Hello,

We build guitars in a woodworking shop with a small assembly bench. Our dealers want a middle-priced solid-body electric guitar: six strings, a tremolo, and sounds from clean rhythm to thick distorted lead. Please design it for 6,000 a year.

Our players stand for two-hour sets or sit with the guitar on the thigh, so it should be comfortable both ways, take an ordinary strap and weigh no more than 3.5 kg. It must fit our case, which is 1,060 mm long and 360 mm wide inside.

It has to take ordinary ball-end string sets from 0.25 to 1.17 mm. At pitch a set pulls 420 to 480 N in all, usually about 450 N. Our players come from guitars with 628 and 648 mm scales and want something between. Each string must play 22 semitones above the open note, with no more than 2 mm under the string at the octave.

The tremolo takes our 5 mm push-in arm, which we pack separately. It should lower every string by at least a whole tone, raise the pitch as well, and come back in tune.

The guitar plugs into any amplifier with a 6.35 mm mono plug and needs no battery. The player must be able to change sounds in one movement, and no setting may hum beside stage lighting.

It will see sweat, knocks, and dry and damp seasons. A repair shop must be able to correct the neck and the strings' height with ordinary keys and screwdrivers, and to exchange a damaged neck.

We can't pay for a mould for any large plastic piece, and we have few people who solder well, so please keep the wiring out of tight corners.

Regards

**Design reasoning**

**What the strings ask for**

The worst set pulls 480 N. That load sizes the neck, its joint and the bridge. The scale is 635 mm, between the two that players know, so the octave fret lies at 317.5 mm.

The tremolo has to tip under a light hand while holding 480 N, so springs must balance the strings. The seasons ask for an adjustable neck. Hum rules out single coils.

**Choices that fix the layout**

| Question | Taken | Alternative | Why it loses |
|---|---|---|---|
| Neck to body | four screws through a steel plate | glued heel | a repair shop can't readily exchange the neck |
| Bridge pivot | six grooved screws | two screws of the same size | three times the load on each, see below |
| Strings pressed into the nut | headstock leaning 10° | flat headstock with string guides | the guides add friction, which hurts the return to pitch |
| Pickups and controls | hung on one pickguard | fixed in the body one by one | soldering inside cavities |
| Pickup type | two opposed coils in each | one coil | picks up hum |

**A bridge that floats**

The strings pull toward the nut about 9.2 mm above the pivot. Three springs pull the same way 33.5 mm below it. Each gives 2.1 N/mm and is drawn out 20 mm: 3 x 2.1 x 20 = 126 N. The moments agree within 2%: 126 x 33.5 = 4,220 N·mm and 450 x 9.2 = 4,140 N·mm. For 420 or 480 N, the claw that anchors the springs moves 1.3 mm on its two screws.

At 480 N the springs pull 132 N, so the pivot screws take 612 N, or 102 N each if they share evenly. This acts 3.3 mm above the wood. With a 2.5 mm thread core, the bending stress at the wood's surface is 102 x 3.3 / 1.53 = 220 MPa. On two such screws it would be 660 MPa. Full rise, yielding wood and the thread's notches add to it; that sum must set the screws' strength before release.

The plate's holes are sunk from both sides to a 0.3 mm land that rocks in the screws' grooves. The plate floats 1.8 mm over the body. Its tail touches after 3° of rise. The steel block below has 4 mm behind it and meets the cavity wall after 7.5° of dive.

The thinnest string is the hardest to lower. Its centre runs 8.3 mm over the pivot, so full dive slackens it by 1.1 mm in about 725 mm. That takes 15 N off its 68 N, a drop of 2.2 semitones.

Each saddle travels 7 mm for intonation and stands on two set screws for height.

**A neck that can be corrected**

The neck is maple, 43 mm wide at the nut, with a rosewood board of 254 mm radius. A two-way truss rod lies in a channel 9.2 mm deep, shut by the board, and turns with a 4 mm key under a small cover on the headstock. About 4 mm of maple stays under the key's slot.

The strings act about 20 mm above the middle of the heel's end face. The front screws sit 50 mm from that end: 480 x 20 / 50 = 190 N, or about 95 N for each. Each reaches 17 mm into the maple.

**Sounds without hum**

A covered humbucker sits at the bridge and two narrow twin-coil pickups sit in the middle and neck places. Every pickup has two coils in series, opposed in winding and polarity, so each switch position cancels hum. The bridge coils come to 2 x 3.7 = 7.4 kilohm. A five-way blade switch changes the sound in one movement. Foil behind the guard screens the controls.

**A body shaped round the player**

The basswood body is 40 mm thick, with a forearm slope on the face and a belly cut on the back. The control cavity keeps a 6.5 mm floor, and 13 mm of wood stands between it and the pickup cavity, except at the channel for the leads.

**Pieces and how they are made**

| Pieces | Material | Process and what it asks |
|---|---|---|
| Body, neck | basswood, maple | routed; round cavity corners |
| Fretboard | rosewood | routed, slots sawn |
| Pickguard | ABS sheet | routed; no large mould |
| Rear cover, rod cover | ABS sheet | cut out flat |
| Nut | PPS-GF40 | moulded; draft |
| Bobbins, knobs | PC | moulded; draft, even walls, slides for bobbins |
| Narrow covers, switch tip | ABS | moulded; draft |
| Bridge plate | 42CrMo4 | lost-wax cast, drilled, hardened, chromed |
| Saddles | zinc | die cast, drilled, chromed |
| Block, keeper | S235 bar | sawn and drilled |
| Claw, neck plate, jack plate, blades | DC01 sheet | blanked; claw bent |
| Humbucker cover and base | nickel silver | cover drawn, base blanked and bent; round corners |
| Narrow bases | brass C260 | blanked, with tapped collars |
| Slugs | C10C | cold headed |
| Arm sleeve, strap buttons | acetal, brass | turned |
| Small springs | stainless 304 | coiled |
| Markers, shield, felt washers, shim | acrylic, aluminium foil, felt, maple | cut from sheet; shim sawn |

Bought: frets, 15:1 tuners, truss rod, tremolo springs, potentiometers, switch, jack, magnets, winding wire, strings and screws.

**Order of assembly**

1. Lay the rod in the neck, glue on the board with its markers, press in and dress the frets, then fit nut and tuners.
2. Build the pickups, hang them and the controls on the guard, and wire it on the bench.
3. Feed the jack's and claw's wires through the body, then screw on guard, jack and neck.
4. Lower in the built bridge, drive the pivot screws, then fit claw and springs.
5. Fit the strap buttons, string up and set up, then close the back.

**Check against the brief**

| Target | Verdict |
|---|---|
| 6,000 a year, middle price | processes suit the volume; not costed |
| Case 1,060 x 360 mm | met: 965 x 325 mm |
| 3.5 kg | met by calculation: about 3.3 kg, to be confirmed by weighing |
| Comfort | to be tested with players |
| Ordinary strap | met: two buttons with 12 mm heads |
| Ball-end sets, 0.25 to 1.17 mm | met: 5 mm seats for 4 mm balls, 1.8 mm eyes in the posts |
| Sets of 420 to 480 N | met on the claw screws; the pivot screws' strength to be set, their hold in basswood to be tested |
| Scale between 628 and 648 mm | met: 635 mm |
| 22 semitones | met: 22 frets |
| 2 mm at the octave | met: set to 1.7 mm |
| Whole tone down, and up | met by calculation: 2.2 semitones down on the worst string, 3° of rise |
| Return to pitch | to be tested |
| 5 mm arm | met: the pressed-in sleeve's bore is 5.04 mm; a screw sets its drag |
| 6.35 mm plug, no battery | met: 6.35 mm mono socket, passive circuit |
| Clean to distorted sounds | five settings; to be tried through amplifiers |
| One movement, no hum | switch met; hum to be tested |
| Sweat, knocks, seasons | neck adjustable; finishes to be tested; knocks open at the headstock |
| Ordinary tools, neck exchange | met: cross-head screws, 1.3 and 4 mm keys |
| No large moulds, open wiring | met; once the wires are fed through, the jack is soldered beside the body and only the claw's earth wire inside it |

Weak spots that stay open:

- The thick control floor and the rib stiffen the body but add mass. With a mahogany body the guitar would weigh about 3.7 kg, 0.2 kg too much. Basswood saves about 3 litres x (0.55 - 0.42) kg = 0.4 kg and leaves about 3.3 kg, to be confirmed by weighing, as boards differ and those above 0.42 + 0.2 / 3 = 0.49 kg a litre are too heavy; it is softer, so its hold on the pivot screws has to be tested.
- The pivot screws' heads are only 5.4 mm across, which may make them a special order, to be settled with a supplier. A saddle at the very front stands 0.75 mm behind them, and full dive tips it 4.9 x sin 7.5° = 0.64 mm forward at the height of their tops. Heads of 6.8 mm would leave 0.05 mm and almost stop the dive there.
- Over the neck pickup the outer strings run 0.2 to 0.3 mm inward of the outer poles' edges, because both narrow pickups share one blade. If they sound weak, the neck pickup needs its own blades and a cover to match.
- The leaning headstock has short grain at its root, so a fall may break it, above all at the key's slot. A scarf joint or a thicker root must be drawn before release.

design.py (build123d, millimetres) builds the pieces and their assembly, and ends with product, the parts list, where each made piece names the folder of its shop programs. Its other words: bodies: what moves as one, the first standing still; joins: how the copies of a body hold; joints: a tree, each at 0 in the pose drawn; after: joints that move first; holds_by: the pair that keeps a setting, or hand, or load; stops: copies that meet at the end of a range; couples: gears, screws, belts and cables; followers: pushed along until they touch; springs: their two ends; cables: drawn only; order: each copy with the way it comes from, and how far; show: about six seconds of the product at work; stands: false if it is held, hung or bolted down; in_place: wound, tied or threaded where it sits; yearly: how many are made in a year; spec: the ratings, loads, sizes and flows of such a product. Part 1 of 2:

FILE: design.py
"""Solid-body electric guitar with a six-screw tremolo.

The guitar's own axes: x toward the treble side, y from the saddles to the nut, z out of the body's face.
"""
from functools import cache
from itertools import accumulate, pairwise
from math import cos, dist, pi, radians, sqrt, tan

from build123d import *


POSE = Pos(0, 0, 170.2) * Rot(90, 0, 0)
UP = (Align.CENTER, Align.CENTER, Align.MIN)
DOWN = (Align.CENTER, Align.CENTER, Align.MAX)
CUT = Mode.SUBTRACT

# Strings
SCALE, FRETS = 635, 22
GAUGES = (1.17, 0.91, 0.66, 0.43, 0.33, 0.25)
STRING_PITCH, NUT_PITCH = 10.5, 7.1
ACTION, NUT_ACTION = 1.7, 0.3  # over the twelfth fret and at the nut
STRING_X = [(i - 2.5) * STRING_PITCH for i in range(6)]
NUT_X = [(i - 2.5) * NUT_PITCH for i in range(6)]

# Body
BODY_T = 40
EDGE_R = 6
# Outline: x, y, then width and drop of the face's bevel
BODY_RIM = [
    (0, -158.5, 6, 0, 13, 3), (45, -156.5, 6, 0, 13, 3), (84, -150.5, 6, 0, 13, 3), (117, -137.5, 6, 0, 9, 1),
    (141, -116.5, 6, 0, 6, 0), (156, -90, 6, 0, 6, 0), (162, -55, 6, 0, 9, 1), (158, -18, 6, 0, 13, 3),
    (140, 29, 6, 0, 13, 3), (114, 79, 6, 0, 13, 3), (106, 112, 7, 0.5, 13, 3), (109, 134, 9, 2, 13, 3),
    (122.5, 165, 13, 4, 13, 3), (130, 190, 14, 5, 12, 3), (131, 210, 13, 5, 9, 1.5), (124, 227.5, 9, 4, 6, 0),
    (112, 235, 6, 3, 6, 0), (102, 229, 7, 7, 6, 0),  # treble horn
    (96, 217, 13, 12, 6, 0), (89.5, 204, 17, 14, 6, 0), (79, 190, 12, 9, 6, 0), (64, 182, 6, 2, 6, 0),  # scoop
    (48, 185.5, 5, 0, 6, 0), (37, 196, 5, 0, 6, 0), (30, 207, 5, 0, 5, 0),
    (28.5, 222, 5, 0, 5, 0), (26, 238, 5, 0, 5, 0), (13, 248, 5, 0, 5, 0), (-13, 248, 5, 0, 5, 0), (-26, 238, 5, 0, 5, 0),  # heel
    (-28.5, 225, 5, 0, 5, 0), (-33.5, 214.5, 5, 0, 5, 0), (-45, 210.5, 6, 0, 6, 0), (-60, 217, 6, 0, 6, 0),
    (-77, 233, 6, 0, 6, 0), (-84, 251, 6, 0, 6, 0), (-85.5, 275, 6, 0, 6, 0), (-90, 291.5, 6, 1, 6, 0),
    (-100, 298, 7, 3, 6, 0), (-114, 294, 11, 5, 6, 0), (-128, 277, 16, 7, 6, 0), (-135, 250, 19, 8, 14, 3),  # bass horn
    (-128, 208, 19, 8, 36, 13), (-108.5, 154, 14, 5, 56, 19), (-104.5, 126, 11, 3, 54, 19), (-113, 92, 10, 2, 56, 19),  # belly cut
    (-143, 31.5, 22, 4, 54, 16), (-156, -2, 38, 8, 36, 10), (-163, -47, 52, 11, 17, 4), (-158.5, -82, 52, 11, 13, 3),  # forearm slope
    (-142, -114, 42, 8, 13, 3), (-115, -136, 24, 4, 13, 3), (-72, -152, 8, 0.5, 13, 3)]
ROUT_R = 7  # corners of the cavities
PICKUP_ROUT = [(-39, 163), (-39, 102), (-62, 62), (-68, 43), (-50, 29), (41, 29), (41, 58), (66, 58), (66, 60), (41, 60), (41, 163)]  # inside ROUT_R, with the leads' channel
PICKUP_ROUT_DEPTH = 19
CONTROL_ROUT = [(68, 78), (68, 22), (76, 9), (99, -7), (121, -28), (129, -29), (133, -20), (101, 39), (80, 68.5), (76, 78)]  # inside ROUT_R
CONTROL_DEPTH = BODY_T - 6.5
SLOT_X, SLOT_Y, SLOT_R = (-34.5, 44.5), (-28.5, -6.5), 3.5  # for the block
SPRING_ROUT_W, SPRING_ROUT_END, SPRING_ROUT_DEPTH = 60, 112, 17
EARTH_HOLE, EARTH_D = (10.5, 56), 4
JACK_AT, JACK_SINK, JACK_BORE, JACK_DEPTH = (150, -103), 2.8, 25, 38  # bore
JACK_WIRE_TO, JACK_WIRE_D = (124, -28), 8
STRAP_AT = ((-96, 297), (0, -158.5))
GUARD_PILOT, PIVOT_PILOT, COVER_PILOT, NECK_PILOT = (2.1, 12), (2.5, 20.5), (2, 13), (2.8, 18.5)  # diameter and depth
NECK_SCREW_HOLE = 4.5

# Neck
NUT_W, OCTAVE_W, NUT_T = 43, 53, 4.5
NUT_PLAY, NUT_FALL = 0.08, 5  # the slots fall toward the headstock, so that the strings leave from the front edge
BOARD_TOP, BOARD_T, BOARD_R, BOARD_END = 8.5, 5.5, 254, 171.5  # thickness and radius
NECK_Z = BOARD_TOP - BOARD_T
HEEL_Y, HEEL_END, HEEL_T, HEEL_R, POCKET_PLAY = 180, 250, 22, 6.5, 0.15
SHAFT = ((290, 17.5), (605, 15))  # y and depth below the board at each end of the carve
HEAD_Y, HEAD_T, HEAD_ANGLE = SCALE + NUT_T, 14, 10  # thickness and angle
HEAD = Pos(0, HEAD_Y, NECK_Z) * Rot(-HEAD_ANGLE, 0, 0)
HEAD_EAR, HEAD_TIPS = (45.5, 33), ((27.5, 142.5), (-26.5, 157))
POSTS = ((22.5, 50), (15.5, 84), (10.5, 119))
NECK_SCREWS = [(x, y) for y in (192, 230) for x in (-15, 15)]
ROD_L, ROD_W, ROD_H, ROD_BARREL, KEY_SLOT = 440, 6, 9, 14, 35  # two-way truss rod
ROD_DEEP, KEY_ROOM = ROD_H + 0.2, 12  # its channel, and the width in which the key swings 90 degrees
FRET_W, FRET_H, FRET_BEVEL = 2.6, 1.2, 35  # crown of standard fret wire
TANG_W, TANG_H, FRET_SLOT = 0.6, 1.5, (0.55, 1.8)  # its tang, and the saw cut that this is pressed into
BARB = 0.025
BOARD_PINS, PIN_D, PIN_L, PIN_UP = ((9, 206), (-9, 617)), 2, 6, 2  # locate the board while its glue sets
PIN_HOLE = 1.95  # a light press fit in the wood
BIRD_T, BIRD_PLAY = 2, 0.12
BIRD_R = 0.8  # the birds' tips take the cutter's radius
BIRDS = {
    3: [(-13, 1.3), (-6, -3.8), (-1, -2.8), (0.8, -6.4), (1.6, -3.3), (5, -4), (12, 2.3), (5, -2), (1.6, -0.5), (0.5, 9), (-0.6, 0.5), (-5.5, -2)],
    5: [(-17, -0.3), (-11, -4), (0.5, -4.2), (2.2, -8), (3, 0), (5.6, -0.4), (9.6, 10), (5, 1.6), (1.8, 1), (1.4, 9.3), (0.7, -1), (-9, -1.3)],
    7: [(-9.3, 5.5), (-5, 1.2), (-1.8, -1), (-2, -5), (0, -7), (-1, -3.5), (1.8, 1), (2, 9), (0.8, 2.5), (-1.5, 1)],
    9: [(-14.5, 5), (-12.5, 0.5), (-7.5, -4.4), (-1, -3), (1.8, -7.6), (7.8, -1.8), (3.2, -4), (1.8, -1.5), (2.8, 7.2), (1, -0.3), (-7, -1.5)],
    12: [(-15.3, -3), (-15, -4.7), (-4, -3.6), (-0.8, -5.3), (1, -4.2), (14.5, -4.7), (15, -3), (6, -0.3), (0.8, 0), (1.5, 6.5), (0.2, 6.5), (-0.7, 0), (-6, 0)],
    15: [(-11, -0.7), (-8, -1.8), (-2.5, -1.6), (-2.8, -4.6), (-0.5, -2), (4.5, -2.8), (10.5, -1), (0.8, -1.2), (0.7, 2), (3.5, 4.8), (1, 5.3), (-1, -0.5)],
    17: [(-6.3, 4.3), (-5.3, 1), (-6.5, 0), (-5.3, -3), (-3, -1), (1.5, 0), (5, -1.2), (4.8, 0.2), (-0.5, 0.7)],
    19: [(-6.7, 1.2), (-5.3, -1), (-0.5, -0.8), (0, -3.4), (0.3, -0.8), (3, -0.8), (3.7, 0), (0.5, 0), (0.2, 3.6), (-0.3, 0)],
    21: [(-7, 2), (-7, -0.2), (-2, -0.5), (2, -1.8), (2.5, -0.3), (5, 0.3), (5.3, 1.8), (3, 1), (-1, 2)]}
ROD_COVER_W, ROD_COVER_L, ROD_COVER_T, ROD_COVER_SCREW = 32, 52, 1.5, 46

# Tuners: sealed 15:1 machines for 10 mm holes
TUNER_HOLE, TUNER_RATIO, POST_D, POST_TOP, POST_EYE = 10, 15, 6, 25, 20.5
WORM_OFF, TUNER_DEEP, TUNER_LUG, BUTTON_END, BUTTON_W = 7.5, 10.5, (-4, -10), 35, 19
WORM_MODULE = 0.5
BUTTON_TURN = (30, 0, -20, 25, 5, 20)

# Pickguard
GUARD_T, GUARD_BEVEL, GUARD_SINK = 2.3, 1.5, 6
GUARD_RIM = [(-67.5, 202.5), (-62.5, 182), (-59, 162), (-58, 142), (-60.5, 115), (-66.5, 92), (-76, 68), (-82, 45), (-79, 27), (-68, 14.5),
             (-53, 8.5), (-36, 7.5), (0, 9), (38, 8.5), (58, 4), (78, -5.5), (98, -21.5), (113, -39), (122, -48.5), (132, -51.5), (143.5, -46),
             (149, -33), (143, -8), (128.5, 23), (112, 53), (98, 83), (91, 115), (90.5, 145), (96, 165), (102.5, 183)]
GUARD_TOP = [(82, 174.5), (62, 171.5), (45, 174.5), (29, 181), (0, 192), (-29, 196.5), (-47, 198)]
GUARD_SCREWS = [(-60, 195), (-55.5, 110), (-68, 23.5), (51, 11), (135.5, -44.5), (100, 64.5), (93, 172.5)]
GUARD_HOLE, MOUNT_HOLE = 3.3, 2.8
POTS, POT_HOLE = ((80, 15), (125, -22)), 9.8  # for 3/8 inch bushes
SHIELD_T, LOCK_T = 0.1, 0.5  # foil under the controls; toothed washers behind pots and jack
POT_TURN = (50, 230)  # the lugs face each other
SWITCH = Pos(88, 57) * Rot(0, 0, 125.5)
SWITCH_SCREWS, SWITCH_SLOT, LEVER_PIVOT, LEVER_SWING = 41.3, (25, 2), -12, 30
SWITCH_LUGS = (-12, -4, 4, 12)  # common, bridge, middle, neck
KNOB_D, KNOB_H, KNOB_Z, KNOB_RIBS = 25, 17.5, 3.5, 12
LEVER_W, LEVER_T, LEVER_L, TIP_DEPTH = 4, 1.2, 29.5, 10

# Pickups; each is drawn from the middle of its top
HUMBUCKER, NARROWS = Pos(0, 43.5, 8.5), (Pos(0, 103.5, 7.5), Pos(0, 155.5, 7.5))
COVER_L, COVER_W, COVER_R, COVER_T = 70, 38, 3, 0.5
POLE_X, POLE_ROW, HUMBUCKER_MOUNT = [(i - 2.5) * 10 for i in range(6)], 9, 39
BOBBIN_CORE, BOBBIN_H, BOBBIN_RIM, BOBBIN_SCREW_X = (57.4, 7.2, 3.5), 8.5, 4.7, 20
POLE_HEAD, POLE_SEAT = 5, 2.5
SLUG_D, ALNICO = 5, (58, 12.5, 3)
KEEPER, SHIM = (58, 6, ALNICO[2]), (50, 4, ALNICO[2])
BASE_T, BASE_L, LEG_X, LEG_W, FOOT_X = 1.2, 63, 32, 12, 43.5
MAGNET_TOP = -COVER_T - BOBBIN_H
BASE_TOP = MAGNET_TOP - ALNICO[2]
NARROW_L, NARROW_W, NARROW_R, NARROW_MOUNT = 71.4, 24.8, 7, 41
BLADE_ROW, BLADE_T, TOOTH_W, TOOTH_PITCH = 5.6, 1.5, (4.7, 3), 5.35
TEETH = [((k - 5) * TOOTH_PITCH, TOOTH_W[k % 2]) for k in range(11)]  # a long pole under each string, short ones between
BLADE_L = 2 * TEETH[-1][0] + TOOTH_W[0]
NARROW_TOP, NARROW_CORE, NARROW_H, NARROW_RIM = 1.2, (BLADE_L + 2.6, 3.9, 0.6), 10, 3.1
FERRITE = (58, 2 * BLADE_ROW - BLADE_T, 5)
NARROW_DEEP = NARROW_TOP + NARROW_H + FERRITE[2]
LEAD_HOLE, LEAD_D = 32.5, 4  # with a tumbled edge
FLANGE = 1  # of the bobbins
PICKUP_TRAVEL = (-5, 2)  # from level with the guard to just under the open strings
MOUNT_D, MOUNT_PITCH, COLLAR_H = 2.5, 0.45, 1.1  # tapped collars under the ears
MOUNT_DROP = NARROW_DEEP - NARROWS[0].position.Z  # from the guard down to the pickups' ears
FOOT_TOP = -HUMBUCKER.position.Z - MOUNT_DROP
MOUNTS = [(s * x, p.position.Y) for p, x in ((HUMBUCKER, HUMBUCKER_MOUNT), *((n, NARROW_MOUNT) for n in NARROWS)) for s in (-1, 1)]

# Tremolo
FLOAT, PLATE_T = 1.8, 3
PLATE_TOP = FLOAT + PLATE_T
PLATE_X, PLATE_EAR, PLATE_FRONT, PLATE_REAR, RIM_T, RIM_TOP, TRAY_X = 36.5, (45, -7), 11, -30.5, 2.5, 12.3, 32
PIVOT_Y, PIVOT_D, PIVOT_L = 5, 3.5, 25
GROOVE_D, KNIFE_D, KNIFE_SINK = 2.7, 4, 6.7
KNIFE_Y = PIVOT_Y + (KNIFE_D - GROOVE_D) / 2  # the strings draw the holes' rims into the grooves
PIVOT = (0, PIVOT_Y - GROOVE_D / 2, FLOAT + PLATE_T / 2)
DIVE, RISE = 7.5, 3
SADDLE_W, SADDLE_L, SADDLE_H, SADDLE_HOLE = 10.3, 19, 6, (-9.3, 6)
SADDLE_SLOT = (-9.7, 9)  # underneath, the window is a slot that clears the string's hole over the whole travel
SADDLE_BREAK, SADDLE_SEAT, CROWN_R, STRING_GROOVE = 1.5, 5.5, 4, 0.6  # the string lies in a round groove over a crown
SADDLE_FRONT, SADDLE_TRAVEL = (-2.2, -2.2, 0, -1.2, -1.2, 0), (-5.5, 1.55)  # at the very front, full dive still clears the pivot screws' small heads
SADDLE_SCREW_Z, HEIGHT_SCREWS = 2.5, ((-3, -2.6), (3, -2.6))
BLOCK_X, BLOCK_Y, BLOCK_H = (-31, 41), (-24.5, -8.5), 31
BLOCK_FOOT = FLOAT - BLOCK_H
BLOCK_SCREW_Y, BLOCK_SCREW_HOLE, BLOCK_SCREW_SINK = -20.5, 4.5, 9
SPRING_X, HOOK_HOLE, HOOK_LEAN = (-21, 0, 21), (1.6, 8), 10
PLATE_STRING_HOLE, PLATE_STRING_SINK, LENGTH_SCREW_HOLE = 3, 5, 3.2
STRING_HOLE_Y, STRING_HOLE, BALL_D, BALL_BORE, BALL_DEPTH = -12, 2.4, 4, 5, 12
ARM_AT, ARM_D = (36.5, -18), 5
SLEEVE_D, SLEEVE_L, SLEEVE_TIGHT, SOCKET_DEPTH = 7, 26, 0.06, 18
SLEEVE_BORE = ARM_D + 0.1  # the press fit closes it to 5.04
DRAG_Z, DRAG_L = 8.5, 8  # in the plate's rear face, where a key reaches it at rest
# Three springs of 2.1 N/mm, drawn out 20 mm and 33 mm under the pivot, balance 450 N of strings 9.2 mm over it
SPRING_D, SPRING_WIRE, SPRING_L, SPRING_TAIL = 8.6, 1.3, 91, 14
SPRING_AT = [Pos(x, STRING_HOLE_Y - tan(radians(HOOK_LEAN)), BLOCK_FOOT - 1) for x in SPRING_X]
CLAW = Pos(0, 94, 8 - BODY_T) * Rot(8, 0, 0)  # its screws lean, so that a long drill's chuck clears the back
CLAW_T, CLAW_W, CLAW_TOP, CLAW_BACK, CLAW_DROP = 1.2, 48, 7.5, -18, 4.5
FINGER_W, FINGER_ROOT, CLAW_SCREW_X, CLAW_HOLE, CLAW_PILOT = 5, -14, 10.5, 4.6, (3, 30)

# Plates and covers
NECK_PLATE, NECK_PLATE_Y, NECK_PLATE_HOLE, NECK_PLATE_SINK = (44, 52, 2), 211, 5, 8
JACK_PLATE, JACK_SCREW_X = (47, 26, 2), 19.5
REAR_COVER, REAR_AT, REAR_SLOT = (96, 166, 1.5), (0, 41), (66, 10)
REAR_SCREWS = [(REAR_AT[0] + x, REAR_AT[1] + y) for x in (-37, 37) for y in (-77, 0, 77)]
FELT_D, FELT_T, STRAP_H = 12, 1.5, 10
STRAP_PROFILE = [(1.85, 0), (5.2, 0), (5.2, 1.2), (3.2, 3.6), (3.2, 5.6), (6, 8.8), (6, 9.4), (5.4, STRAP_H), (3.5, STRAP_H), (1.85, STRAP_H - 1.65)]


def fret_y(n):
    return SCALE * 2 ** (-n / 12)


def half_width(y):
    return NUT_W / 2 + (OCTAVE_W - NUT_W) * (SCALE - y) / SCALE


def board_z(x):
    return BOARD_TOP - BOARD_R + sqrt(BOARD_R**2 - x**2)


def nut_z(i):
    return board_z(NUT_X[i]) + FRET_H + NUT_ACTION


def saddle_at(i):
    octave = board_z((NUT_X[i] + STRING_X[i]) / 2) + FRET_H + ACTION
    return Pos(STRING_X[i], SADDLE_FRONT[i], 2 * octave - nut_z(i) - SADDLE_SEAT)


def bird_at(n):
    return Pos(0, (fret_y(n) + fret_y(n - 1)) / 2, BOARD_TOP - BIRD_T)


def tuner_at(i):
    x, y = POSTS[min(i, 5 - i)]
    return HEAD * Pos(x if i > 2 else -x, y, -HEAD_T) * Rot(0, 0, 0 if i > 2 else 180)


def tuner_side(i):
    return 1 if i > 2 else -1


def worm_at(i):
    return tuner_at(i) * Pos(0, tuner_side(i) * WORM_OFF, -TUNER_DEEP / 2)


def lug_at(i):
    return tuner_at(i) * Pos(TUNER_LUG[0], tuner_side(i) * TUNER_LUG[1])


RIM_RUN = [0, *accumulate(dist(a[:2], b[:2]) for a, b in pairwise(BODY_RIM + BODY_RIM[:1]))]


def ring(points):
    """A closed spline with one point for each row of the body's rim."""
    return Edge.make_spline([Vector(p) for p in points], periodic=True, parameters=RIM_RUN)


@cache
def body_outline():
    return ring(r[:2] for r in BODY_RIM)


def on_edge(x, y):
    """The place on the body's side nearest to x, y, with z pointing outward."""
    point = body_outline().closest_points(Vertex(x, y, 0))[0]
    along = body_outline().tangent_at(point)
    return Plane(point - Vector(0, 0, BODY_T / 2), along, along.cross(Vector(0, 0, 1))).location


JACK = on_edge(*JACK_AT) * Pos(0, 0, -JACK_SINK)
STRAPS = [on_edge(*p) for p in STRAP_AT]
FLIP = Rot(180, 0, 0)
CLAW_SCREWS = [CLAW * Pos(s * CLAW_SCREW_X, 0, 0) * Rot(90, 0, 0) for s in (-1, 1)]
JACK_WIRE = Plane(JACK.position, z_dir=JACK.position - Vector(*JACK_WIRE_TO, -BODY_T / 2)).location
# Holes drilled into the body's sides: mouth, diameter, depth
SIDE_HOLES = [(JACK_WIRE, JACK_WIRE_D, 78), *((p, 2.5, 21) for p in STRAPS), *((p * Pos(0, 0, CLAW.position.Y - SPRING_ROUT_END), *CLAW_PILOT) for p in CLAW_SCREWS)]
# Holes drilled into the headstock: mouth, diameter, depth
HEAD_HOLES = [*((tuner_at(i) * Pos(0, 0, HEAD_T), TUNER_HOLE, HEAD_T) for i in range(6)), *((lug_at(i) * FLIP, 1.6, 9) for i in range(6)),
              (HEAD * Pos(0, ROD_COVER_SCREW), 1.6, 9.5)]


def bore(places, d, depth):
    """Holes along -z of each place, in the piece that is being built."""
    with Locations(*places):
        Cylinder(d / 2, depth, align=DOWN, mode=CUT)


def span(xs, ys, radius):
    with Locations((sum(xs) / 2, sum(ys) / 2)):
        RectangleRounded(xs[1] - xs[0], ys[1] - ys[0], radius)


# ---------------------------------------------------------------- body and neck

def spans(points):
    """The Bezier points of a ring, from row to row."""
    curve = ring(points).geom_adaptor()
    knots = [(u, Vector(curve.Value(u)), Vector(curve.DN(u, 1))) for u in RIM_RUN]
    return [[a, a + da * (v - u) / 3, b - db * (v - u) / 3, b] for (u, a, da), (v, b, db) in pairwise(knots)]


def shoulder(back):
    """Four rings that lead from the flat face, over bevel and rounded edge, to the body's side."""
    columns = []
    for x, y, *bevels in BODY_RIM:
        width, drop = bevels[2:] if back else bevels[:2]
        inward = Vector(0, 0, 1).cross(body_outline().tangent_at(Vector(x, y)))
        profile = ((width, 0), (0.45 * min(width, 2 * EDGE_R), 0.7 + 0.6 * drop), (0, drop + 0.45 * EDGE_R), (0, drop + EDGE_R))
        columns.append([Vector(x, y, depth - BODY_T if back else -depth) + inward * inset for inset, depth in profile])
    return [spans(points) for points in zip(*columns)]


def skin(rings):
    return [Face.make_bezier_surface([list(p) for p in zip(*patch)]) for patch in zip(*rings)]


def neck_plan(start, end, play=0.0):
    return [(s * (half_width(y) + play), y) for s, y in ((-1, start - play), (1, start - play), (1, end), (-1, end))]


def neck_pocket():
    with BuildSketch() as pocket:
        Polygon(*neck_plan(HEEL_Y, HEEL_END + 12, POCKET_PLAY), align=None)
        fillet(pocket.vertices(), HEEL_R)
        span((0, 44), (204, HEEL_END + 12), ROUT_R)  # the walls end where the cutaways begin
        span((-42, 14), (216, HEEL_END + 12), ROUT_R)
    return pocket.sketch


def rounded_out(points, radius):
    with BuildSketch() as shape:
        Polygon(*points, align=None)
        offset(amount=radius)
    return shape.sketch


def block_slot():
    with BuildSketch() as slot:
        span(SLOT_X, SLOT_Y, SLOT_R)
    return slot.sketch


def spring_rout():
    with BuildSketch() as rout:
        span((-SPRING_ROUT_W / 2, SPRING_ROUT_W / 2), (SLOT_Y[0], SPRING_ROUT_END), ROUT_R)
    return rout.sketch


def jack_seat():
    with BuildSketch() as seat:
        RectangleRounded(JACK_PLATE[0] + 0.6, JACK_PLATE[1] + 0.6, 6.3)
    return seat.sketch


def body_blank():
    face, back = shoulder(False), shoulder(True)
    flats = [Face(Wire([Edge.make_bezier(*points) for points in rings[0]])) for rings in (face, back)]
    return Solid(Shell([*flats, *skin(face), *skin([face[-1], back[-1]]), *skin(back)])).fix()

def make_body():
    with BuildPart() as body:
        add(body_blank())
        extrude(Pos(0, 0, NECK_Z) * neck_pocket(), -HEEL_T, mode=CUT)
        extrude(rounded_out(PICKUP_ROUT, ROUT_R), -PICKUP_ROUT_DEPTH, mode=CUT)
        extrude(rounded_out(CONTROL_ROUT, ROUT_R), -CONTROL_DEPTH, mode=CUT)
        extrude(block_slot(), -BODY_T, mode=CUT)
        extrude(Pos(0, 0, -BODY_T) * spring_rout(), SPRING_ROUT_DEPTH, mode=CUT)
        extrude(JACK * jack_seat(), 2 * JACK_SINK, mode=CUT)
        bore([JACK], JACK_BORE, JACK_DEPTH)
        bore([JACK * Pos(s * JACK_SCREW_X, 0) for s in (-1, 1)], *COVER_PILOT)
        bore(GUARD_SCREWS, *GUARD_PILOT)
        bore([(x, PIVOT_Y) for x in STRING_X], *PIVOT_PILOT)
        bore(NECK_SCREWS, NECK_SCREW_HOLE, BODY_T)
        bore([EARTH_HOLE], EARTH_D, BODY_T)
        bore([Pos(*p, -BODY_T) * FLIP for p in REAR_SCREWS], *COVER_PILOT)
        for place, d, depth in SIDE_HOLES:
            bore([place * Pos(0, 0, 2)], d, depth + 2)
    return body.part


def neck_section(y, depth, round_share):
    """From a rectangle (0) to a full D (1)."""
    w = half_width(y)
    rx, rz = 0.5 + round_share * (w - 1), 0.5 + round_share * (depth - 1.5)
    right = [(w, 0), (w, rz - depth), (w, 0.45 * rz - depth), (w - 0.45 * rx, -depth), (w - rx, -depth)]
    p = [Vector(x, y, NECK_Z + z) for x, z in right + [(-x, z) for x, z in reversed(right)]]
    return Wire([Edge.make_line(p[0], p[1]), Edge.make_bezier(*p[1:5]), Edge.make_line(p[4], p[5]),
                 Edge.make_bezier(*p[5:9]), Edge.make_line(p[8], p[9]), Edge.make_line(p[9], p[0])])


def neck_blend(a, b):
    """A smooth change between two sections (y, depth, round share)."""
    steps = [(k / 4, (k / 4) ** 2 * (3 - k / 2)) for k in range(5)]
    return Solid.make_loft([neck_section(a[0] + (b[0] - a[0]) * t, a[1] + (b[1] - a[1]) * e, a[2] + (b[2] - a[2]) * e) for t, e in steps])


def rod_channel():
    with BuildSketch() as channel:
        span((-ROD_W / 2 - 0.1, ROD_W / 2 + 0.1), (HEAD_Y - ROD_L - 3, HEAD_Y), 3.05)
    return channel.sketch


def key_slot():
    with BuildSketch() as slot:  # room for the rod's barrel and a 4 mm key
        span((-4, 4), (HEAD_Y - ROD_BARREL - 4, HEAD_Y + KEY_SLOT), 3.5)
        span((-KEY_ROOM / 2, KEY_ROOM / 2), (HEAD_Y + KEY_SLOT / 3, HEAD_Y + KEY_SLOT), 3.5)
    return slot.sketch


def neck_outline():
    """Seen square to the fretboard, so that the leaning headstock is shortened."""
    root, (ear_x, ear_y), (treble, bass) = half_width(HEAD_Y), HEAD_EAR, HEAD_TIPS
    on_head = lambda *points: [(x, HEAD_Y + y * cos(radians(HEAD_ANGLE))) for x, y in points]
    with BuildSketch() as outline:
        with BuildLine():
            for s, tip in ((1, treble), (-1, bass)):
                Spline(*on_head((s * root, 0), (s * 23, 11), (s * 31, 24), (s * ear_x, ear_y)))
                Spline(*on_head((s * ear_x, ear_y), (s * 37, 49), (s * 31, 70), (s * 28, 97), tip))
            Spline(*on_head(treble, (10, 140), (-8, 144), bass))
            left, right, front_right, front_left = neck_plan(HEEL_Y, HEAD_Y)
            FilletPolyline(front_left, left, right, front_right, radius=HEEL_R)
        make_face()
    return outline.sketch


def neck_blank():
    with BuildPart() as neck:
        with BuildSketch(Plane.YZ):  # the headstock's slab and the heel, from the side
            fall, thick = 170 * tan(radians(HEAD_ANGLE)), HEAD_T / cos(radians(HEAD_ANGLE))
            with Locations((HEAD_Y, NECK_Z)):
                Polygon((0, 0), (0, -thick), (170, -fall - thick), (170, -fall), align=None)
            with Locations((HEEL_END, NECK_Z)):
                Rectangle(HEEL_END, HEEL_T, align=Align.MAX)
        extrude(amount=60, both=True)
        extrude(neck_outline(), 60, both=True, mode=Mode.INTERSECT)
        add(neck_blend((HEEL_END, HEEL_T, 0), (*SHAFT[0], 1)))
        add(Solid.make_loft([neck_section(*s, 1) for s in SHAFT], ruled=True))
        add(neck_blend((*SHAFT[1], 1), (HEAD_Y, thick, 0)))
    return neck.part


def make_neck():
    with BuildPart() as neck:
        add(neck_blank())
        extrude(Pos(0, 0, NECK_Z) * rod_channel(), -ROD_DEEP, mode=CUT)
        extrude(Pos(0, 0, NECK_Z) * key_slot(), -ROD_DEEP - 1, mode=CUT)
        bore([(*p, NECK_Z) for p in BOARD_PINS], PIN_HOLE, PIN_L - PIN_UP)
        bore([Pos(*p, NECK_Z - HEEL_T) * FLIP for p in NECK_SCREWS], *NECK_PILOT)
        for place, d, depth in HEAD_HOLES:
            bore([place], d, depth)
    return neck.part


def make_fretboard():
    axis = Axis((0, 0, BOARD_TOP - BOARD_R), (0, 1, 0))
    with BuildPart() as board:
        with BuildSketch(Plane.XZ.offset(-BOARD_END)):
            with Locations((0, BOARD_TOP - BOARD_R)):
                Circle(BOARD_R)
        extrude(amount=BOARD_END - SCALE)
        with BuildSketch(Plane.XY.offset(NECK_Z)) as plan:
            Polygon(*neck_plan(BOARD_END, SCALE), align=None)
            fillet(plan.vertices().group_by(Axis.Y)[0], 2)
        extrude(amount=2 * BOARD_T, mode=Mode.INTERSECT)
        with BuildSketch(Plane.YZ, mode=Mode.PRIVATE) as slots:
            with Locations(*[(fret_y(n), BOARD_TOP) for n in range(1, FRETS + 1)]):
                Rectangle(FRET_SLOT[0], 2 * FRET_SLOT[1])
        revolve(slots.sketch.rotate(axis, -10).faces(), axis, 20, mode=CUT)
        for n, points in BIRDS.items():
            extrude(bird_at(n) * rounded_out(points, BIRD_R + BIRD_PLAY), 2 * BIRD_T, mode=CUT)
        bore([Pos(*p, NECK_Z) * FLIP for p in BOARD_PINS], PIN_HOLE, PIN_UP + 0.5)
    return board.part


def fret_section():
    """Standard fret wire: the crown's shoulders seat on the board and set its height."""
    t = TANG_W / 2
    side = [(FRET_W / 2, 0), (t, 0), (t, -0.5), (t + BARB, -0.5), (t + BARB, -1), (t, 0.2 - TANG_H), (t - 0.1, -TANG_H)]
    with BuildSketch() as section:
        with BuildLine():
            ThreePointArc((-FRET_W / 2, 0), (0, FRET_H), (FRET_W / 2, 0))
            Polyline(*side, *[(-y, z) for y, z in reversed(side)])
        make_face()
    return Plane.YZ * section.sketch


def make_fret(n):
    """As it stands on the neck: pressed home, its ends filed flush, bevelled and deburred, its crown levelled with the others."""
    axis, w = Axis((0, 0, -BOARD_R), (0, 1, 0)), half_width(fret_y(n))
    with BuildPart() as fret:
        revolve(fret_section().rotate(axis, -10).faces(), axis, 20)
        with BuildSketch(Plane.XZ):
            with Locations((0, board_z(w) - BOARD_TOP)):
                Trapezoid(2 * w, 4, 90 - FRET_BEVEL, align=(Align.CENTER, Align.MIN))
                Rectangle(2 * w, 4, align=(Align.CENTER, Align.MAX))
        extrude(amount=FRET_W, both=True, mode=Mode.INTERSECT)
    return fret.part


def make_bird(n):
    """Crowned to lie flush with the board."""
    with BuildPart() as bird:
        extrude(rounded_out(BIRDS[n], BIRD_R), 2 * BIRD_T)
        with Locations((0, 0, BIRD_T - BOARD_R)):
            Cylinder(BOARD_R, NUT_W, rotation=(90, 0, 0), mode=Mode.INTERSECT)
    return bird.part


def make_nut():
    with BuildPart() as nut:
        with BuildSketch(Plane.XY.offset(NECK_Z)):
            Rectangle(NUT_W, NUT_T, align=(Align.CENTER, Align.MIN))
        extrude(amount=10, taper=0.6)
        with BuildSketch(Plane.XZ):
            with Locations((0, BOARD_TOP - BOARD_R)):
                Circle(BOARD_R + FRET_H + NUT_ACTION + 0.7)
        extrude(amount=-2 * NUT_T, mode=Mode.INTERSECT)
        with BuildSketch(Plane.XZ):  # a round-bottomed slot with upright walls for each string
            for i, gauge in enumerate(GAUGES):
                with Locations((NUT_X[i], nut_z(i) + 2)):
                    SlotOverall(4, gauge + NUT_PLAY, rotation=90)
        extrude(amount=2 * NUT_T, dir=Vector(0, 1, 0).rotate(Axis.X, -NUT_FALL), mode=CUT)
    return nut.part


def make_rod_cover():
    w = ROD_COVER_W / 2
    with BuildPart() as cover:
        with BuildSketch():
            with BuildLine():
                ThreePointArc((w, 0.5), (w - 2, 26), (4.5, ROD_COVER_L - 2.5))
                ThreePointArc((4.5, ROD_COVER_L - 2.5), (0, ROD_COVER_L), (-4.5, ROD_COVER_L - 2.5))
                ThreePointArc((-4.5, ROD_COVER_L - 2.5), (2 - w, 26), (-w, 0.5))
                Line((-w, 0.5), (w, 0.5))
            make_face()
            with Locations((0, ROD_COVER_SCREW)):
                Circle(1.5, mode=CUT)
        extrude(amount=ROD_COVER_T)
    return cover.part


# ---------------------------------------------------------------- pickguard and controls

def guard_outline():
    with BuildSketch() as outline:
        with BuildLine():
            Spline(*GUARD_RIM)
            Spline(GUARD_RIM[-1], *GUARD_TOP, GUARD_RIM[0])
        make_face()
        fillet(outline.vertices(), 2.2)
    return outline.sketch


def guard_notches():
    with BuildSketch() as notches:  # round the neck's heel and the bridge
        w = half_width(HEEL_Y) + 0.5
        span((-w, w), (HEEL_Y - 0.5, 210), 2)
        span((-PLATE_X - 1.5, PLATE_X + 1.5), (0, PLATE_FRONT + 1.5), 2)
    return notches.sketch


def guard_windows():
    with BuildSketch() as windows:
        with Locations((0, HUMBUCKER.position.Y)):
            RectangleRounded(COVER_L + 1, COVER_W + 1, COVER_R + 0.5)
        with Locations(*[(0, n.position.Y) for n in NARROWS]):
            RectangleRounded(NARROW_L + 0.8, NARROW_W + 0.8, NARROW_R + 0.4)
        with Locations(SWITCH):
            SlotOverall(*SWITCH_SLOT)
    return windows.sketch


def make_pickguard():
    with BuildPart() as guard:
        extrude(guard_outline(), GUARD_T, dir=(0, 0, 1))
        chamfer(guard.edges().group_by(Axis.Z)[-1], GUARD_BEVEL)
        extrude(guard_notches(), GUARD_T, mode=CUT)
        extrude(guard_windows(), GUARD_T, mode=CUT)
        with Locations(*[(*p, GUARD_T) for p in GUARD_SCREWS]):
            CounterSinkHole(GUARD_HOLE / 2, GUARD_SINK / 2, counter_sink_angle=90)
        bore([(*p, GUARD_T) for p in MOUNTS], MOUNT_HOLE, GUARD_T)
        bore([(*p, GUARD_T) for p in POTS], POT_HOLE, GUARD_T)
        bore([SWITCH * Pos(s * SWITCH_SCREWS / 2, 0, GUARD_T) for s in (-1, 1)], GUARD_HOLE, GUARD_T)
    return guard.part


def make_shield():
    with BuildPart() as shield:  # self-adhesive foil that screens the controls and earths the switch's frame to the pots' cases
        with BuildSketch():
            add(rounded_out(CONTROL_ROUT, ROUT_R - 1))
            with Locations(*POTS):
                Circle(POT_HOLE / 2, mode=CUT)
            with Locations(SWITCH):
                SlotOverall(SWITCH_SLOT[0] + 1, SWITCH_SLOT[1] + 1, mode=CUT)
                with GridLocations(SWITCH_SCREWS, 0, 2, 1):
                    Circle(GUARD_HOLE / 2, mode=CUT)
        extrude(amount=SHIELD_T)
    return shield.part


def turned(points):
    """A solid of revolution about z through points (r, z), added to the piece that is being built."""
    revolve(Face(Wire.make_polygon([(r, 0, z) for r, z in points])), Axis.Z)


KNOB_HOLLOW = [(10.4, 0), (10.2, 2), (6.2, 8), (5.8, KNOB_H - 1.6), (4.5, KNOB_H - 1.6), (4.4, 7.5), (3.05, 7.5), (2.96, KNOB_H - 4.5), (2.96, KNOB_H - 1.6), (0, KNOB_H - 1.6)]


def make_knob():
    r = KNOB_D / 2
    with BuildPart() as knob:
        turned([*KNOB_HOLLOW, (0, KNOB_H - 0.4), (3, KNOB_H - 0.4), (3.4, KNOB_H), (6.6, KNOB_H), (7.3, KNOB_H - 0.7), (7.8, 8.8), (r - 0.8, 2.6), (r - 0.6, 0)])
        with PolarLocations(r - 2, KNOB_RIBS):  # grip ribs on the skirt
            with Locations((0.7, 0, 0)):
                Cone(1.3, 0.7, 6.5, align=UP)
        with BuildSketch(Plane.XZ):
            Polygon((0, 0), *KNOB_HOLLOW, align=None)
        revolve(axis=Axis.Z, mode=CUT)
        with Locations((0, 0, KNOB_H - 1.6)):  # key in the split of the 6 mm splined shaft
            Box(1.03, 6.2, 2.9, align=DOWN)
    return knob.part


TIP_WIDEST = (3.8, 10)


def make_switch_tip():
    with BuildPart() as tip:
        turned([(0, 0), (3, 0), TIP_WIDEST, (3.6, 13), (0, 13)])
        fillet(tip.edges().filter_by(GeomType.CIRCLE).sort_by(Axis.Z)[-1], 2.6)
        Box(LEVER_W - 0.1, LEVER_T - 0.04, TIP_DEPTH, align=UP, mode=CUT)  # the lever's teeth bite into its ends
    return tip.part


# ---------------------------------------------------------------- pickups

def bobbin_slice(core, grow, z):
    with BuildSketch(Plane.XY.offset(z)) as piece:
        RectangleRounded(core[0] + 2 * grow, core[1] + 2 * grow, core[2] + grow)
    return piece.sketch.face()


def bobbin_blank(core, height, rim):
    """A core between two flanges that thicken toward it for draft."""
    with BuildPart() as blank:
        extrude(bobbin_slice(core, 0, 0), height)
        for z, way in ((0, 1), (height, -1)):
            extrude(bobbin_slice(core, rim, z), way * FLANGE)
            loft([bobbin_slice(core, rim, z + way * FLANGE), bobbin_slice(core, 0, z + way * (FLANGE + 0.1))], ruled=True)
    return blank.part


def cored(xs, d, height):
    """Holes from the underside that narrow to d, for draft."""
    with Locations(*[(x, 0) for x in xs]):
        Cone(d / 2 + 0.01 * height, d / 2, height, align=UP, mode=CUT)


def humbucker_bobbin(pole_d, seat_d):
    with BuildPart() as bobbin:
        add(bobbin_blank(BOBBIN_CORE, BOBBIN_H, BOBBIN_RIM))
        cored(POLE_X, pole_d, BOBBIN_H - POLE_SEAT)
        bore([(x, 0, BOBBIN_H) for x in POLE_X], seat_d, POLE_SEAT)
        cored((-BOBBIN_SCREW_X, BOBBIN_SCREW_X), 1.6, BOBBIN_H)
        cored((-10, 0, 10), 2.5, BOBBIN_H)  # keep the walls even
    return bobbin.part


def make_slug_bobbin():
    return humbucker_bobbin(SLUG_D + 0.2, SLUG_D + 0.2)


def make_screw_bobbin():
    return humbucker_bobbin(2.5, POLE_HEAD + 0.2)


def make_narrow_bobbin():
    with BuildPart() as bobbin:
        add(bobbin_blank(NARROW_CORE, NARROW_H, NARROW_RIM))
        with BuildSketch():
            Rectangle(BLADE_L + 0.6, BLADE_T + 0.45)
        extrude(amount=NARROW_H, taper=0.55, mode=CUT)
    return bobbin.part


def make_coil(core, height, rim):
    with BuildPart() as coil:
        extrude(bobbin_slice(core, rim - 0.4, FLANGE + 0.1), height - 2 * FLANGE - 0.2)
        extrude(bobbin_slice(core, 0, 0), height, mode=CUT)
    return coil.part


def make_slug():
    with BuildPart() as slug:
        Cylinder(SLUG_D / 2, BOBBIN_H + ALNICO[2], align=UP)
        chamfer(slug.edges().filter_by(GeomType.CIRCLE), 0.3)
    return slug.part


def make_bar(size):
    with BuildPart() as bar:  # magnets and shim
        Box(*size, align=DOWN)
    return bar.part


KEEPER_HOLES = [*((x, 3.3) for x in POLE_X), *((s * BOBBIN_SCREW_X, 2.4) for s in (-1, 1))]


def make_keeper():
    with BuildPart() as keeper:  # carries the magnet's flux to the pole screws
        add(make_bar(KEEPER))
        for x, d in KEEPER_HOLES:
            bore([(x, 0)], d, KEEPER[2])
    return keeper.part


def bent_strip(points, thickness, plane, width):
    """Sheet along a middle line, bent with an inside radius of one thickness."""
    with BuildPart() as strip:
        with BuildSketch(plane):
            with BuildLine():
                FilletPolyline(*points, radius=1.5 * thickness)
            trace(line_width=thickness)
        extrude(amount=width / 2, both=True)
    return strip.part


BASE_W = COVER_W - 2 * COVER_T - 0.3
BASE_HOLES = [*((x, -POLE_ROW, d) for x, d in KEEPER_HOLES), *((s * BOBBIN_SCREW_X, POLE_ROW, 2.4) for s in (-1, 1))]


def collars(mount, top):
    """Drawn down from a base's two ears, and tapped."""
    with Locations((-mount, 0, top), (mount, 0, top)):
        Cylinder((MOUNT_D + BASE_T) / 2, BASE_T + COLLAR_H, align=DOWN)
        Cylinder(MOUNT_D / 2, BASE_T + COLLAR_H, align=DOWN, mode=CUT)


def make_humbucker_base():
    top, foot, leg = BASE_TOP - BASE_T / 2, FOOT_TOP - BASE_T / 2, LEG_X + 1.5 * BASE_T
    with BuildPart() as base:
        with BuildSketch(Plane.XY.offset(BASE_TOP)):
            RectangleRounded(BASE_L, BASE_W, 2)
        extrude(amount=-BASE_T)
        add(bent_strip([(-FOOT_X, foot), (-leg, foot), (-leg, top), (leg, top), (leg, foot), (FOOT_X, foot)], BASE_T, Plane.XZ, LEG_W))
        for x, y, d in BASE_HOLES:
            bore([(x, y, BASE_TOP)], d, BASE_T)
        collars(HUMBUCKER_MOUNT, FOOT_TOP)
    return base.part


def cover_form(inset, depth):
    with BuildPart() as form:
        with BuildSketch(Plane.XY.offset(-inset)):
            RectangleRounded(COVER_L - 2 * inset, COVER_W - 2 * inset, COVER_R - inset)
        extrude(amount=inset - depth)
        fillet(form.edges().group_by(Axis.Z)[-1], 3 * COVER_T - inset)
    return form.part


COVER_DEEP, POLE_HOLE = BASE_T - BASE_TOP, 5.4


def make_humbucker_cover():
    with BuildPart() as cover:
        add(cover_form(0, COVER_DEEP))
        add(cover_form(COVER_T, COVER_DEEP), mode=CUT)
        bore([(x, -POLE_ROW) for x in POLE_X], POLE_HOLE, COVER_T)
    return cover.part


def narrow_form(inset, height):
    with BuildPart() as form:
        with BuildSketch(Plane.XY.offset(-NARROW_DEEP)):
            RectangleRounded(NARROW_L - 2 * inset, NARROW_W - 2 * inset, NARROW_R - inset)
        extrude(amount=height, taper=1)
    return form.part


def make_narrow_cover():
    with BuildPart() as cover:
        add(narrow_form(0, NARROW_DEEP))
        fillet(cover.edges().group_by(Axis.Z)[-1], 1)
        add(narrow_form(1, NARROW_DEEP - NARROW_TOP), mode=CUT)
        for x, w in TEETH:
            with Locations((x, -BLADE_ROW), (x, BLADE_ROW)):
                Box(w + 0.4, BLADE_T + 0.4, NARROW_TOP, align=DOWN, mode=CUT)
    return cover.part


def make_blade():
    with BuildPart() as blade:
        with BuildSketch():
            with Locations((0, -NARROW_DEEP)):
                Rectangle(BLADE_L, NARROW_DEEP - NARROW_TOP - 0.2, align=(Align.CENTER, Align.MIN))
            for x, w in TEETH:
                with Locations((x, 0)):
                    Rectangle(w, NARROW_DEEP, align=(Align.CENTER, Align.MAX))
        extrude(amount=BLADE_T)
    return blade.part

def make_narrow_base():
    with BuildPart() as base:
        with BuildSketch():
            RectangleRounded(NARROW_L, NARROW_W, NARROW_R)
            SlotCenterToCenter(2 * NARROW_MOUNT, 8)
        extrude(amount=BASE_T)
        collars(NARROW_MOUNT, BASE_T)
        bore([(LEAD_HOLE, 0, BASE_T)], LEAD_D, BASE_T)
    return base.part


def make_spring(outer, wire, length):
    with BuildPart() as spring:
        Cylinder(outer / 2, length, align=UP)
        Cylinder(outer / 2 - wire, length, align=UP, mode=CUT)
    return spring.part


PICKUP_SPRING, SADDLE_SPRING = (4, 0.45, MOUNT_DROP), (4, 0.35)  # outside, wire, fitted length


def saddle_gap(i):
    return SADDLE_FRONT[i] - SADDLE_L - PLATE_REAR - RIM_T


def make_saddle_spring(i):
    """One spring, squeezed to the gap behind its saddle."""
    return make_spring(*SADDLE_SPRING, saddle_gap(i))


# ---------------------------------------------------------------- tremolo

def plate_casting():
    ear_x, ear_y = PLATE_EAR
    with BuildPart() as plate:
        with BuildSketch(Plane.XY.offset(FLOAT)) as plan:
            Polygon((-PLATE_X, PLATE_REAR), (ear_x, PLATE_REAR), PLATE_EAR, (PLATE_X, ear_y), (PLATE_X, PLATE_FRONT), (-PLATE_X, PLATE_FRONT), align=None)
            fillet(plan.vertices().group_by(Axis.Y)[0] + plan.vertices().group_by(Axis.Y)[1].sort_by(Axis.X)[1:], 3.5)
            fillet(plan.vertices().sort_by_distance((PLATE_X, ear_y, 0))[0], 2)
        extrude(amount=RIM_TOP - FLOAT)
        with BuildSketch(Plane.XY.offset(PLATE_TOP), mode=Mode.PRIVATE) as floor:  # the saddles' tray; the ear beside it is solid
            span((-TRAY_X, TRAY_X), (PLATE_REAR + RIM_T, PLATE_FRONT + 5), 1)
        tray = extrude(floor.sketch, RIM_TOP, mode=Mode.PRIVATE)
        add(tray.solid().fillet(0.6, tray.edges().group_by(Axis.Z)[0]), mode=CUT)
        with BuildSketch(Plane.YZ):  # the rim falls toward the front
            Polygon((PLATE_EAR[1], RIM_TOP), (PLATE_FRONT, PLATE_TOP + 2), (PLATE_FRONT, RIM_TOP), align=None)
        extrude(amount=PLATE_EAR[0], both=True, mode=CUT)
    return plate.part


def length_screw_at(i):
    return Pos(STRING_X[i], PLATE_REAR, saddle_at(i).position.Z + SADDLE_SCREW_Z) * Rot(90, 0, 0)


DRAG = Pos(ARM_AT[0], PLATE_REAR, DRAG_Z) * Rot(90, 0, 0)
DRAG_REACH = ARM_AT[1] - PLATE_REAR - (SLEEVE_D + SLEEVE_TIGHT) / 2  # from the rear face to the sleeve


def make_bridge_plate():
    with BuildPart() as plate:
        add(plate_casting())
        for face in (Pos(0, 0, PLATE_TOP), Pos(0, 0, FLOAT) * Rot(0, 180, 0)):  # sunk from both sides to a knife edge
            with Locations(*[face * Pos(x, KNIFE_Y) for x in STRING_X]):
                CounterSinkHole(KNIFE_D / 2, KNIFE_SINK / 2, PLATE_T, 90)
        with Locations(*[(x, BLOCK_SCREW_Y, PLATE_TOP) for x in SPRING_X]):
            CounterSinkHole(BLOCK_SCREW_HOLE / 2, BLOCK_SCREW_SINK / 2, PLATE_T, 90)
        with Locations(*[(x, STRING_HOLE_Y, PLATE_TOP) for x in STRING_X]):
            CounterSinkHole(PLATE_STRING_HOLE / 2, PLATE_STRING_SINK / 2, PLATE_T, 90)
        bore([(*ARM_AT, RIM_TOP)], SLEEVE_D + 0.2, RIM_TOP)
        bore([DRAG], 3, ARM_AT[1] - PLATE_REAR)
        bore([length_screw_at(i) for i in range(6)], LENGTH_SCREW_HOLE, RIM_T)
    return plate.part


def saddle_window():
    (hole_y, hole_d), (slot_y, slot_l) = SADDLE_HOLE, SADDLE_SLOT
    with BuildPart() as window:
        for z, y, length, width in ((0, slot_y, slot_l, hole_d + 0.4), (SADDLE_H, hole_y, hole_d + 0.2, hole_d)):
            with BuildSketch(Plane((0, y, z))):
                SlotOverall(length, width, rotation=90)
        loft(ruled=True)
    return window.part


def saddle_casting():
    crown = Axis((0, -SADDLE_BREAK, SADDLE_SEAT - CROWN_R), (1, 0, 0))
    with BuildPart() as saddle:
        with BuildSketch():
            RectangleRounded(SADDLE_W, SADDLE_L, 0.8, align=(Align.CENTER, Align.MAX))
        extrude(amount=SADDLE_H, taper=1.5)
        fillet(saddle.edges().group_by(Axis.Z)[-1], 0.5)
        add(saddle_window(), mode=CUT)
        with BuildSketch(Plane.XZ.offset(SADDLE_BREAK), mode=Mode.PRIVATE) as groove:  # it falls away on both sides of the break
            with Locations((0, SADDLE_SEAT + STRING_GROOVE)):
                Circle(STRING_GROOVE)
                with Locations((0, 4)):
                    Circle(STRING_GROOVE + 0.4)
            make_hull()
        revolve(groove.sketch.rotate(crown, -30).faces(), crown, 120, mode=CUT)
    return saddle.part


def make_saddle():
    with BuildPart() as saddle:
        add(saddle_casting())
        bore([(*p, SADDLE_H) for p in HEIGHT_SCREWS], 2.5, SADDLE_H)
        bore([Pos(0, -SADDLE_L, SADDLE_SCREW_Z) * Rot(90, 0, 0)], 3, SADDLE_L + SADDLE_HOLE[0])
    return saddle.part


HOOKS = [Pos(x, STRING_HOLE_Y, BLOCK_FOOT) * Rot(180 - HOOK_LEAN, 0, 0) * Pos(0, 0, 0.3) for x in SPRING_X]  # they lean, so that the pull draws the springs' pins in
BALL_APEX = BLOCK_FOOT + BALL_DEPTH + BALL_BORE / 2 / tan(radians(59))


def make_block():
    with BuildPart() as block:
        with Locations((sum(BLOCK_X) / 2, sum(BLOCK_Y) / 2, FLOAT)):
            Box(BLOCK_X[1] - BLOCK_X[0], BLOCK_Y[1] - BLOCK_Y[0], BLOCK_H, align=DOWN)
        bore([(x, STRING_HOLE_Y, FLOAT) for x in STRING_X], STRING_HOLE, BLOCK_H)
        with Locations(*[(x, STRING_HOLE_Y, BLOCK_FOOT + BALL_DEPTH) for x in STRING_X]):  # seats of the ball ends
            Cylinder(BALL_BORE / 2, BALL_DEPTH, align=DOWN, mode=CUT)
            Cone(BALL_BORE / 2, 0, BALL_APEX - BLOCK_FOOT - BALL_DEPTH, align=UP, mode=CUT)
        bore(HOOKS, *HOOK_HOLE)
        bore([(x, BLOCK_SCREW_Y, FLOAT) for x in SPRING_X], 4, 10)
        bore([(*ARM_AT, FLOAT)], SLEEVE_D, SOCKET_DEPTH)
    return block.part


SLEEVE_PROFILE = [(SLEEVE_BORE / 2, -SLEEVE_L), (SLEEVE_D / 2 - 0.3, -SLEEVE_L), ((SLEEVE_D + SLEEVE_TIGHT) / 2, 1 - SLEEVE_L), ((SLEEVE_D + SLEEVE_TIGHT) / 2, 0),
                  (4, 0), (4, 1), (SLEEVE_BORE / 2 + 0.5, 1), (SLEEVE_BORE / 2, 0.5)]


def make_arm_sleeve():
    with BuildPart() as sleeve:  # socket for a 5 mm push-in arm, which is not fitted; the drag screw dents its wall onto the arm
        turned(SLEEVE_PROFILE)
    return sleeve.part


def make_claw():
    top, flange, finger = CLAW_TOP - CLAW_T / 2, CLAW_T / 2, CLAW_BACK + CLAW_T / 2
    with BuildPart() as claw:
        add(bent_strip([(flange, -CLAW_DROP), (flange, top), (FINGER_ROOT, top)], CLAW_T, Plane.YZ, CLAW_W))
        with Locations(*[(x, 0) for x in SPRING_X]):
            add(bent_strip([(FINGER_ROOT, top), (finger, top), (finger, -CLAW_DROP)], CLAW_T, Plane.YZ, FINGER_W))
        bore([Pos(s * CLAW_SCREW_X, 0) * Rot(90, 0, 0) for s in (-1, 1)], CLAW_HOLE, CLAW_T)
    return claw.part


# ---------------------------------------------------------------- plates and fittings

def make_neck_plate():
    with BuildPart() as plate:
        with BuildSketch():
            RectangleRounded(*NECK_PLATE[:2], 5)
        extrude(amount=NECK_PLATE[2])
        with Locations(*[(x, y - NECK_PLATE_Y, NECK_PLATE[2]) for x, y in NECK_SCREWS]):
            CounterSinkHole(NECK_PLATE_HOLE / 2, NECK_PLATE_SINK / 2, counter_sink_angle=90)
    return plate.part


def make_jack_plate():
    with BuildPart() as plate:
        with BuildSketch():
            RectangleRounded(*JACK_PLATE[:2], 6)
            Circle(9.7 / 2, mode=CUT)  # 3/8 inch neck of the jack
            with GridLocations(2 * JACK_SCREW_X, 0, 2, 1):
                Circle(1.6, mode=CUT)
        extrude(amount=JACK_PLATE[2])
    return plate.part


def make_rear_cover():
    with BuildPart() as cover:
        with BuildSketch():
            with Locations(REAR_AT):
                RectangleRounded(*REAR_COVER[:2], 6)
            with Locations((0, STRING_HOLE_Y)):  # the strings are fed through here
                SlotOverall(*REAR_SLOT, mode=CUT)
            with Locations(*REAR_SCREWS):
                Circle(1.7, mode=CUT)
        extrude(amount=REAR_COVER[2])
    return cover.part


def make_strap_button():
    with BuildPart() as button:
        turned(STRAP_PROFILE)
    return button.part


def make_felt_washer():
    with BuildPart() as felt:
        Cylinder(FELT_D / 2, FELT_T, align=UP)
        Cylinder(2, FELT_T, align=UP, mode=CUT)
    return felt.part


# ---------------------------------------------------------------- bought parts

def cross(d, z):
    """The cross recess in the head of a screw of diameter d."""
    with Locations((0, 0, z)):
        Box(d, 0.22 * d, 0.4 * d, align=DOWN, mode=CUT)
        Box(0.22 * d, d, 0.4 * d, align=DOWN, mode=CUT)


def shank(d, length, pointed):
    return [(0, -length), (0.1 * d, -length), (d / 2, d - length)] if pointed else [(0, -length), (0.38 * d, -length), (d / 2, 0.12 * d - length)]


def make_pan_screw(d, length, head, high, pointed=False):
    with BuildPart() as screw:
        turned([*shank(d, length, pointed), (d / 2, 0), (head / 2, 0), (head / 2, high), (0, high)])
        fillet(screw.edges().filter_by(GeomType.CIRCLE).sort_by(Axis.Z)[-1], 0.55 * high)
        cross(d, high)
    return screw.part


def make_wood_screw(d, length, raised=0.0):
    with BuildPart() as screw:
        turned([*shank(d, length, True), (d / 2, -d / 2), (d, 0), (0, 0)])
        if raised:
            with Locations((0, 0, raised)):
                Sphere((d * d + raised**2) / (2 * raised), arc_size1=90 - 2 * Vector(d, raised).get_angle(Vector(1, 0)), align=DOWN)
        cross(d, raised)
    return screw.part


def key_socket(flats, z, depth):
    extrude(Pos(0, 0, z) * Face(Wire.make_polygon([Vector(flats / sqrt(3), 0).rotate(Axis.Z, a) for a in range(0, 360, 60)])), -depth, mode=CUT)


def make_set_screw(d, length):
    with BuildPart() as screw:
        turned([*shank(d, length, False), (d / 2, 0), (0, 0)])
        key_socket(d / 2, 0, 0.6 * d)
    return screw.part


def make_block_screw():
    with BuildPart() as screw:  # ISO 10642 M4 x 10
        turned([*shank(4, 10, False), (2, -2.48), (4.48, 0), (0, 0)])
        key_socket(2.5, 0, 1.8)
    return screw.part


PIVOT_HEAD = 2.3  # from the groove up to the head
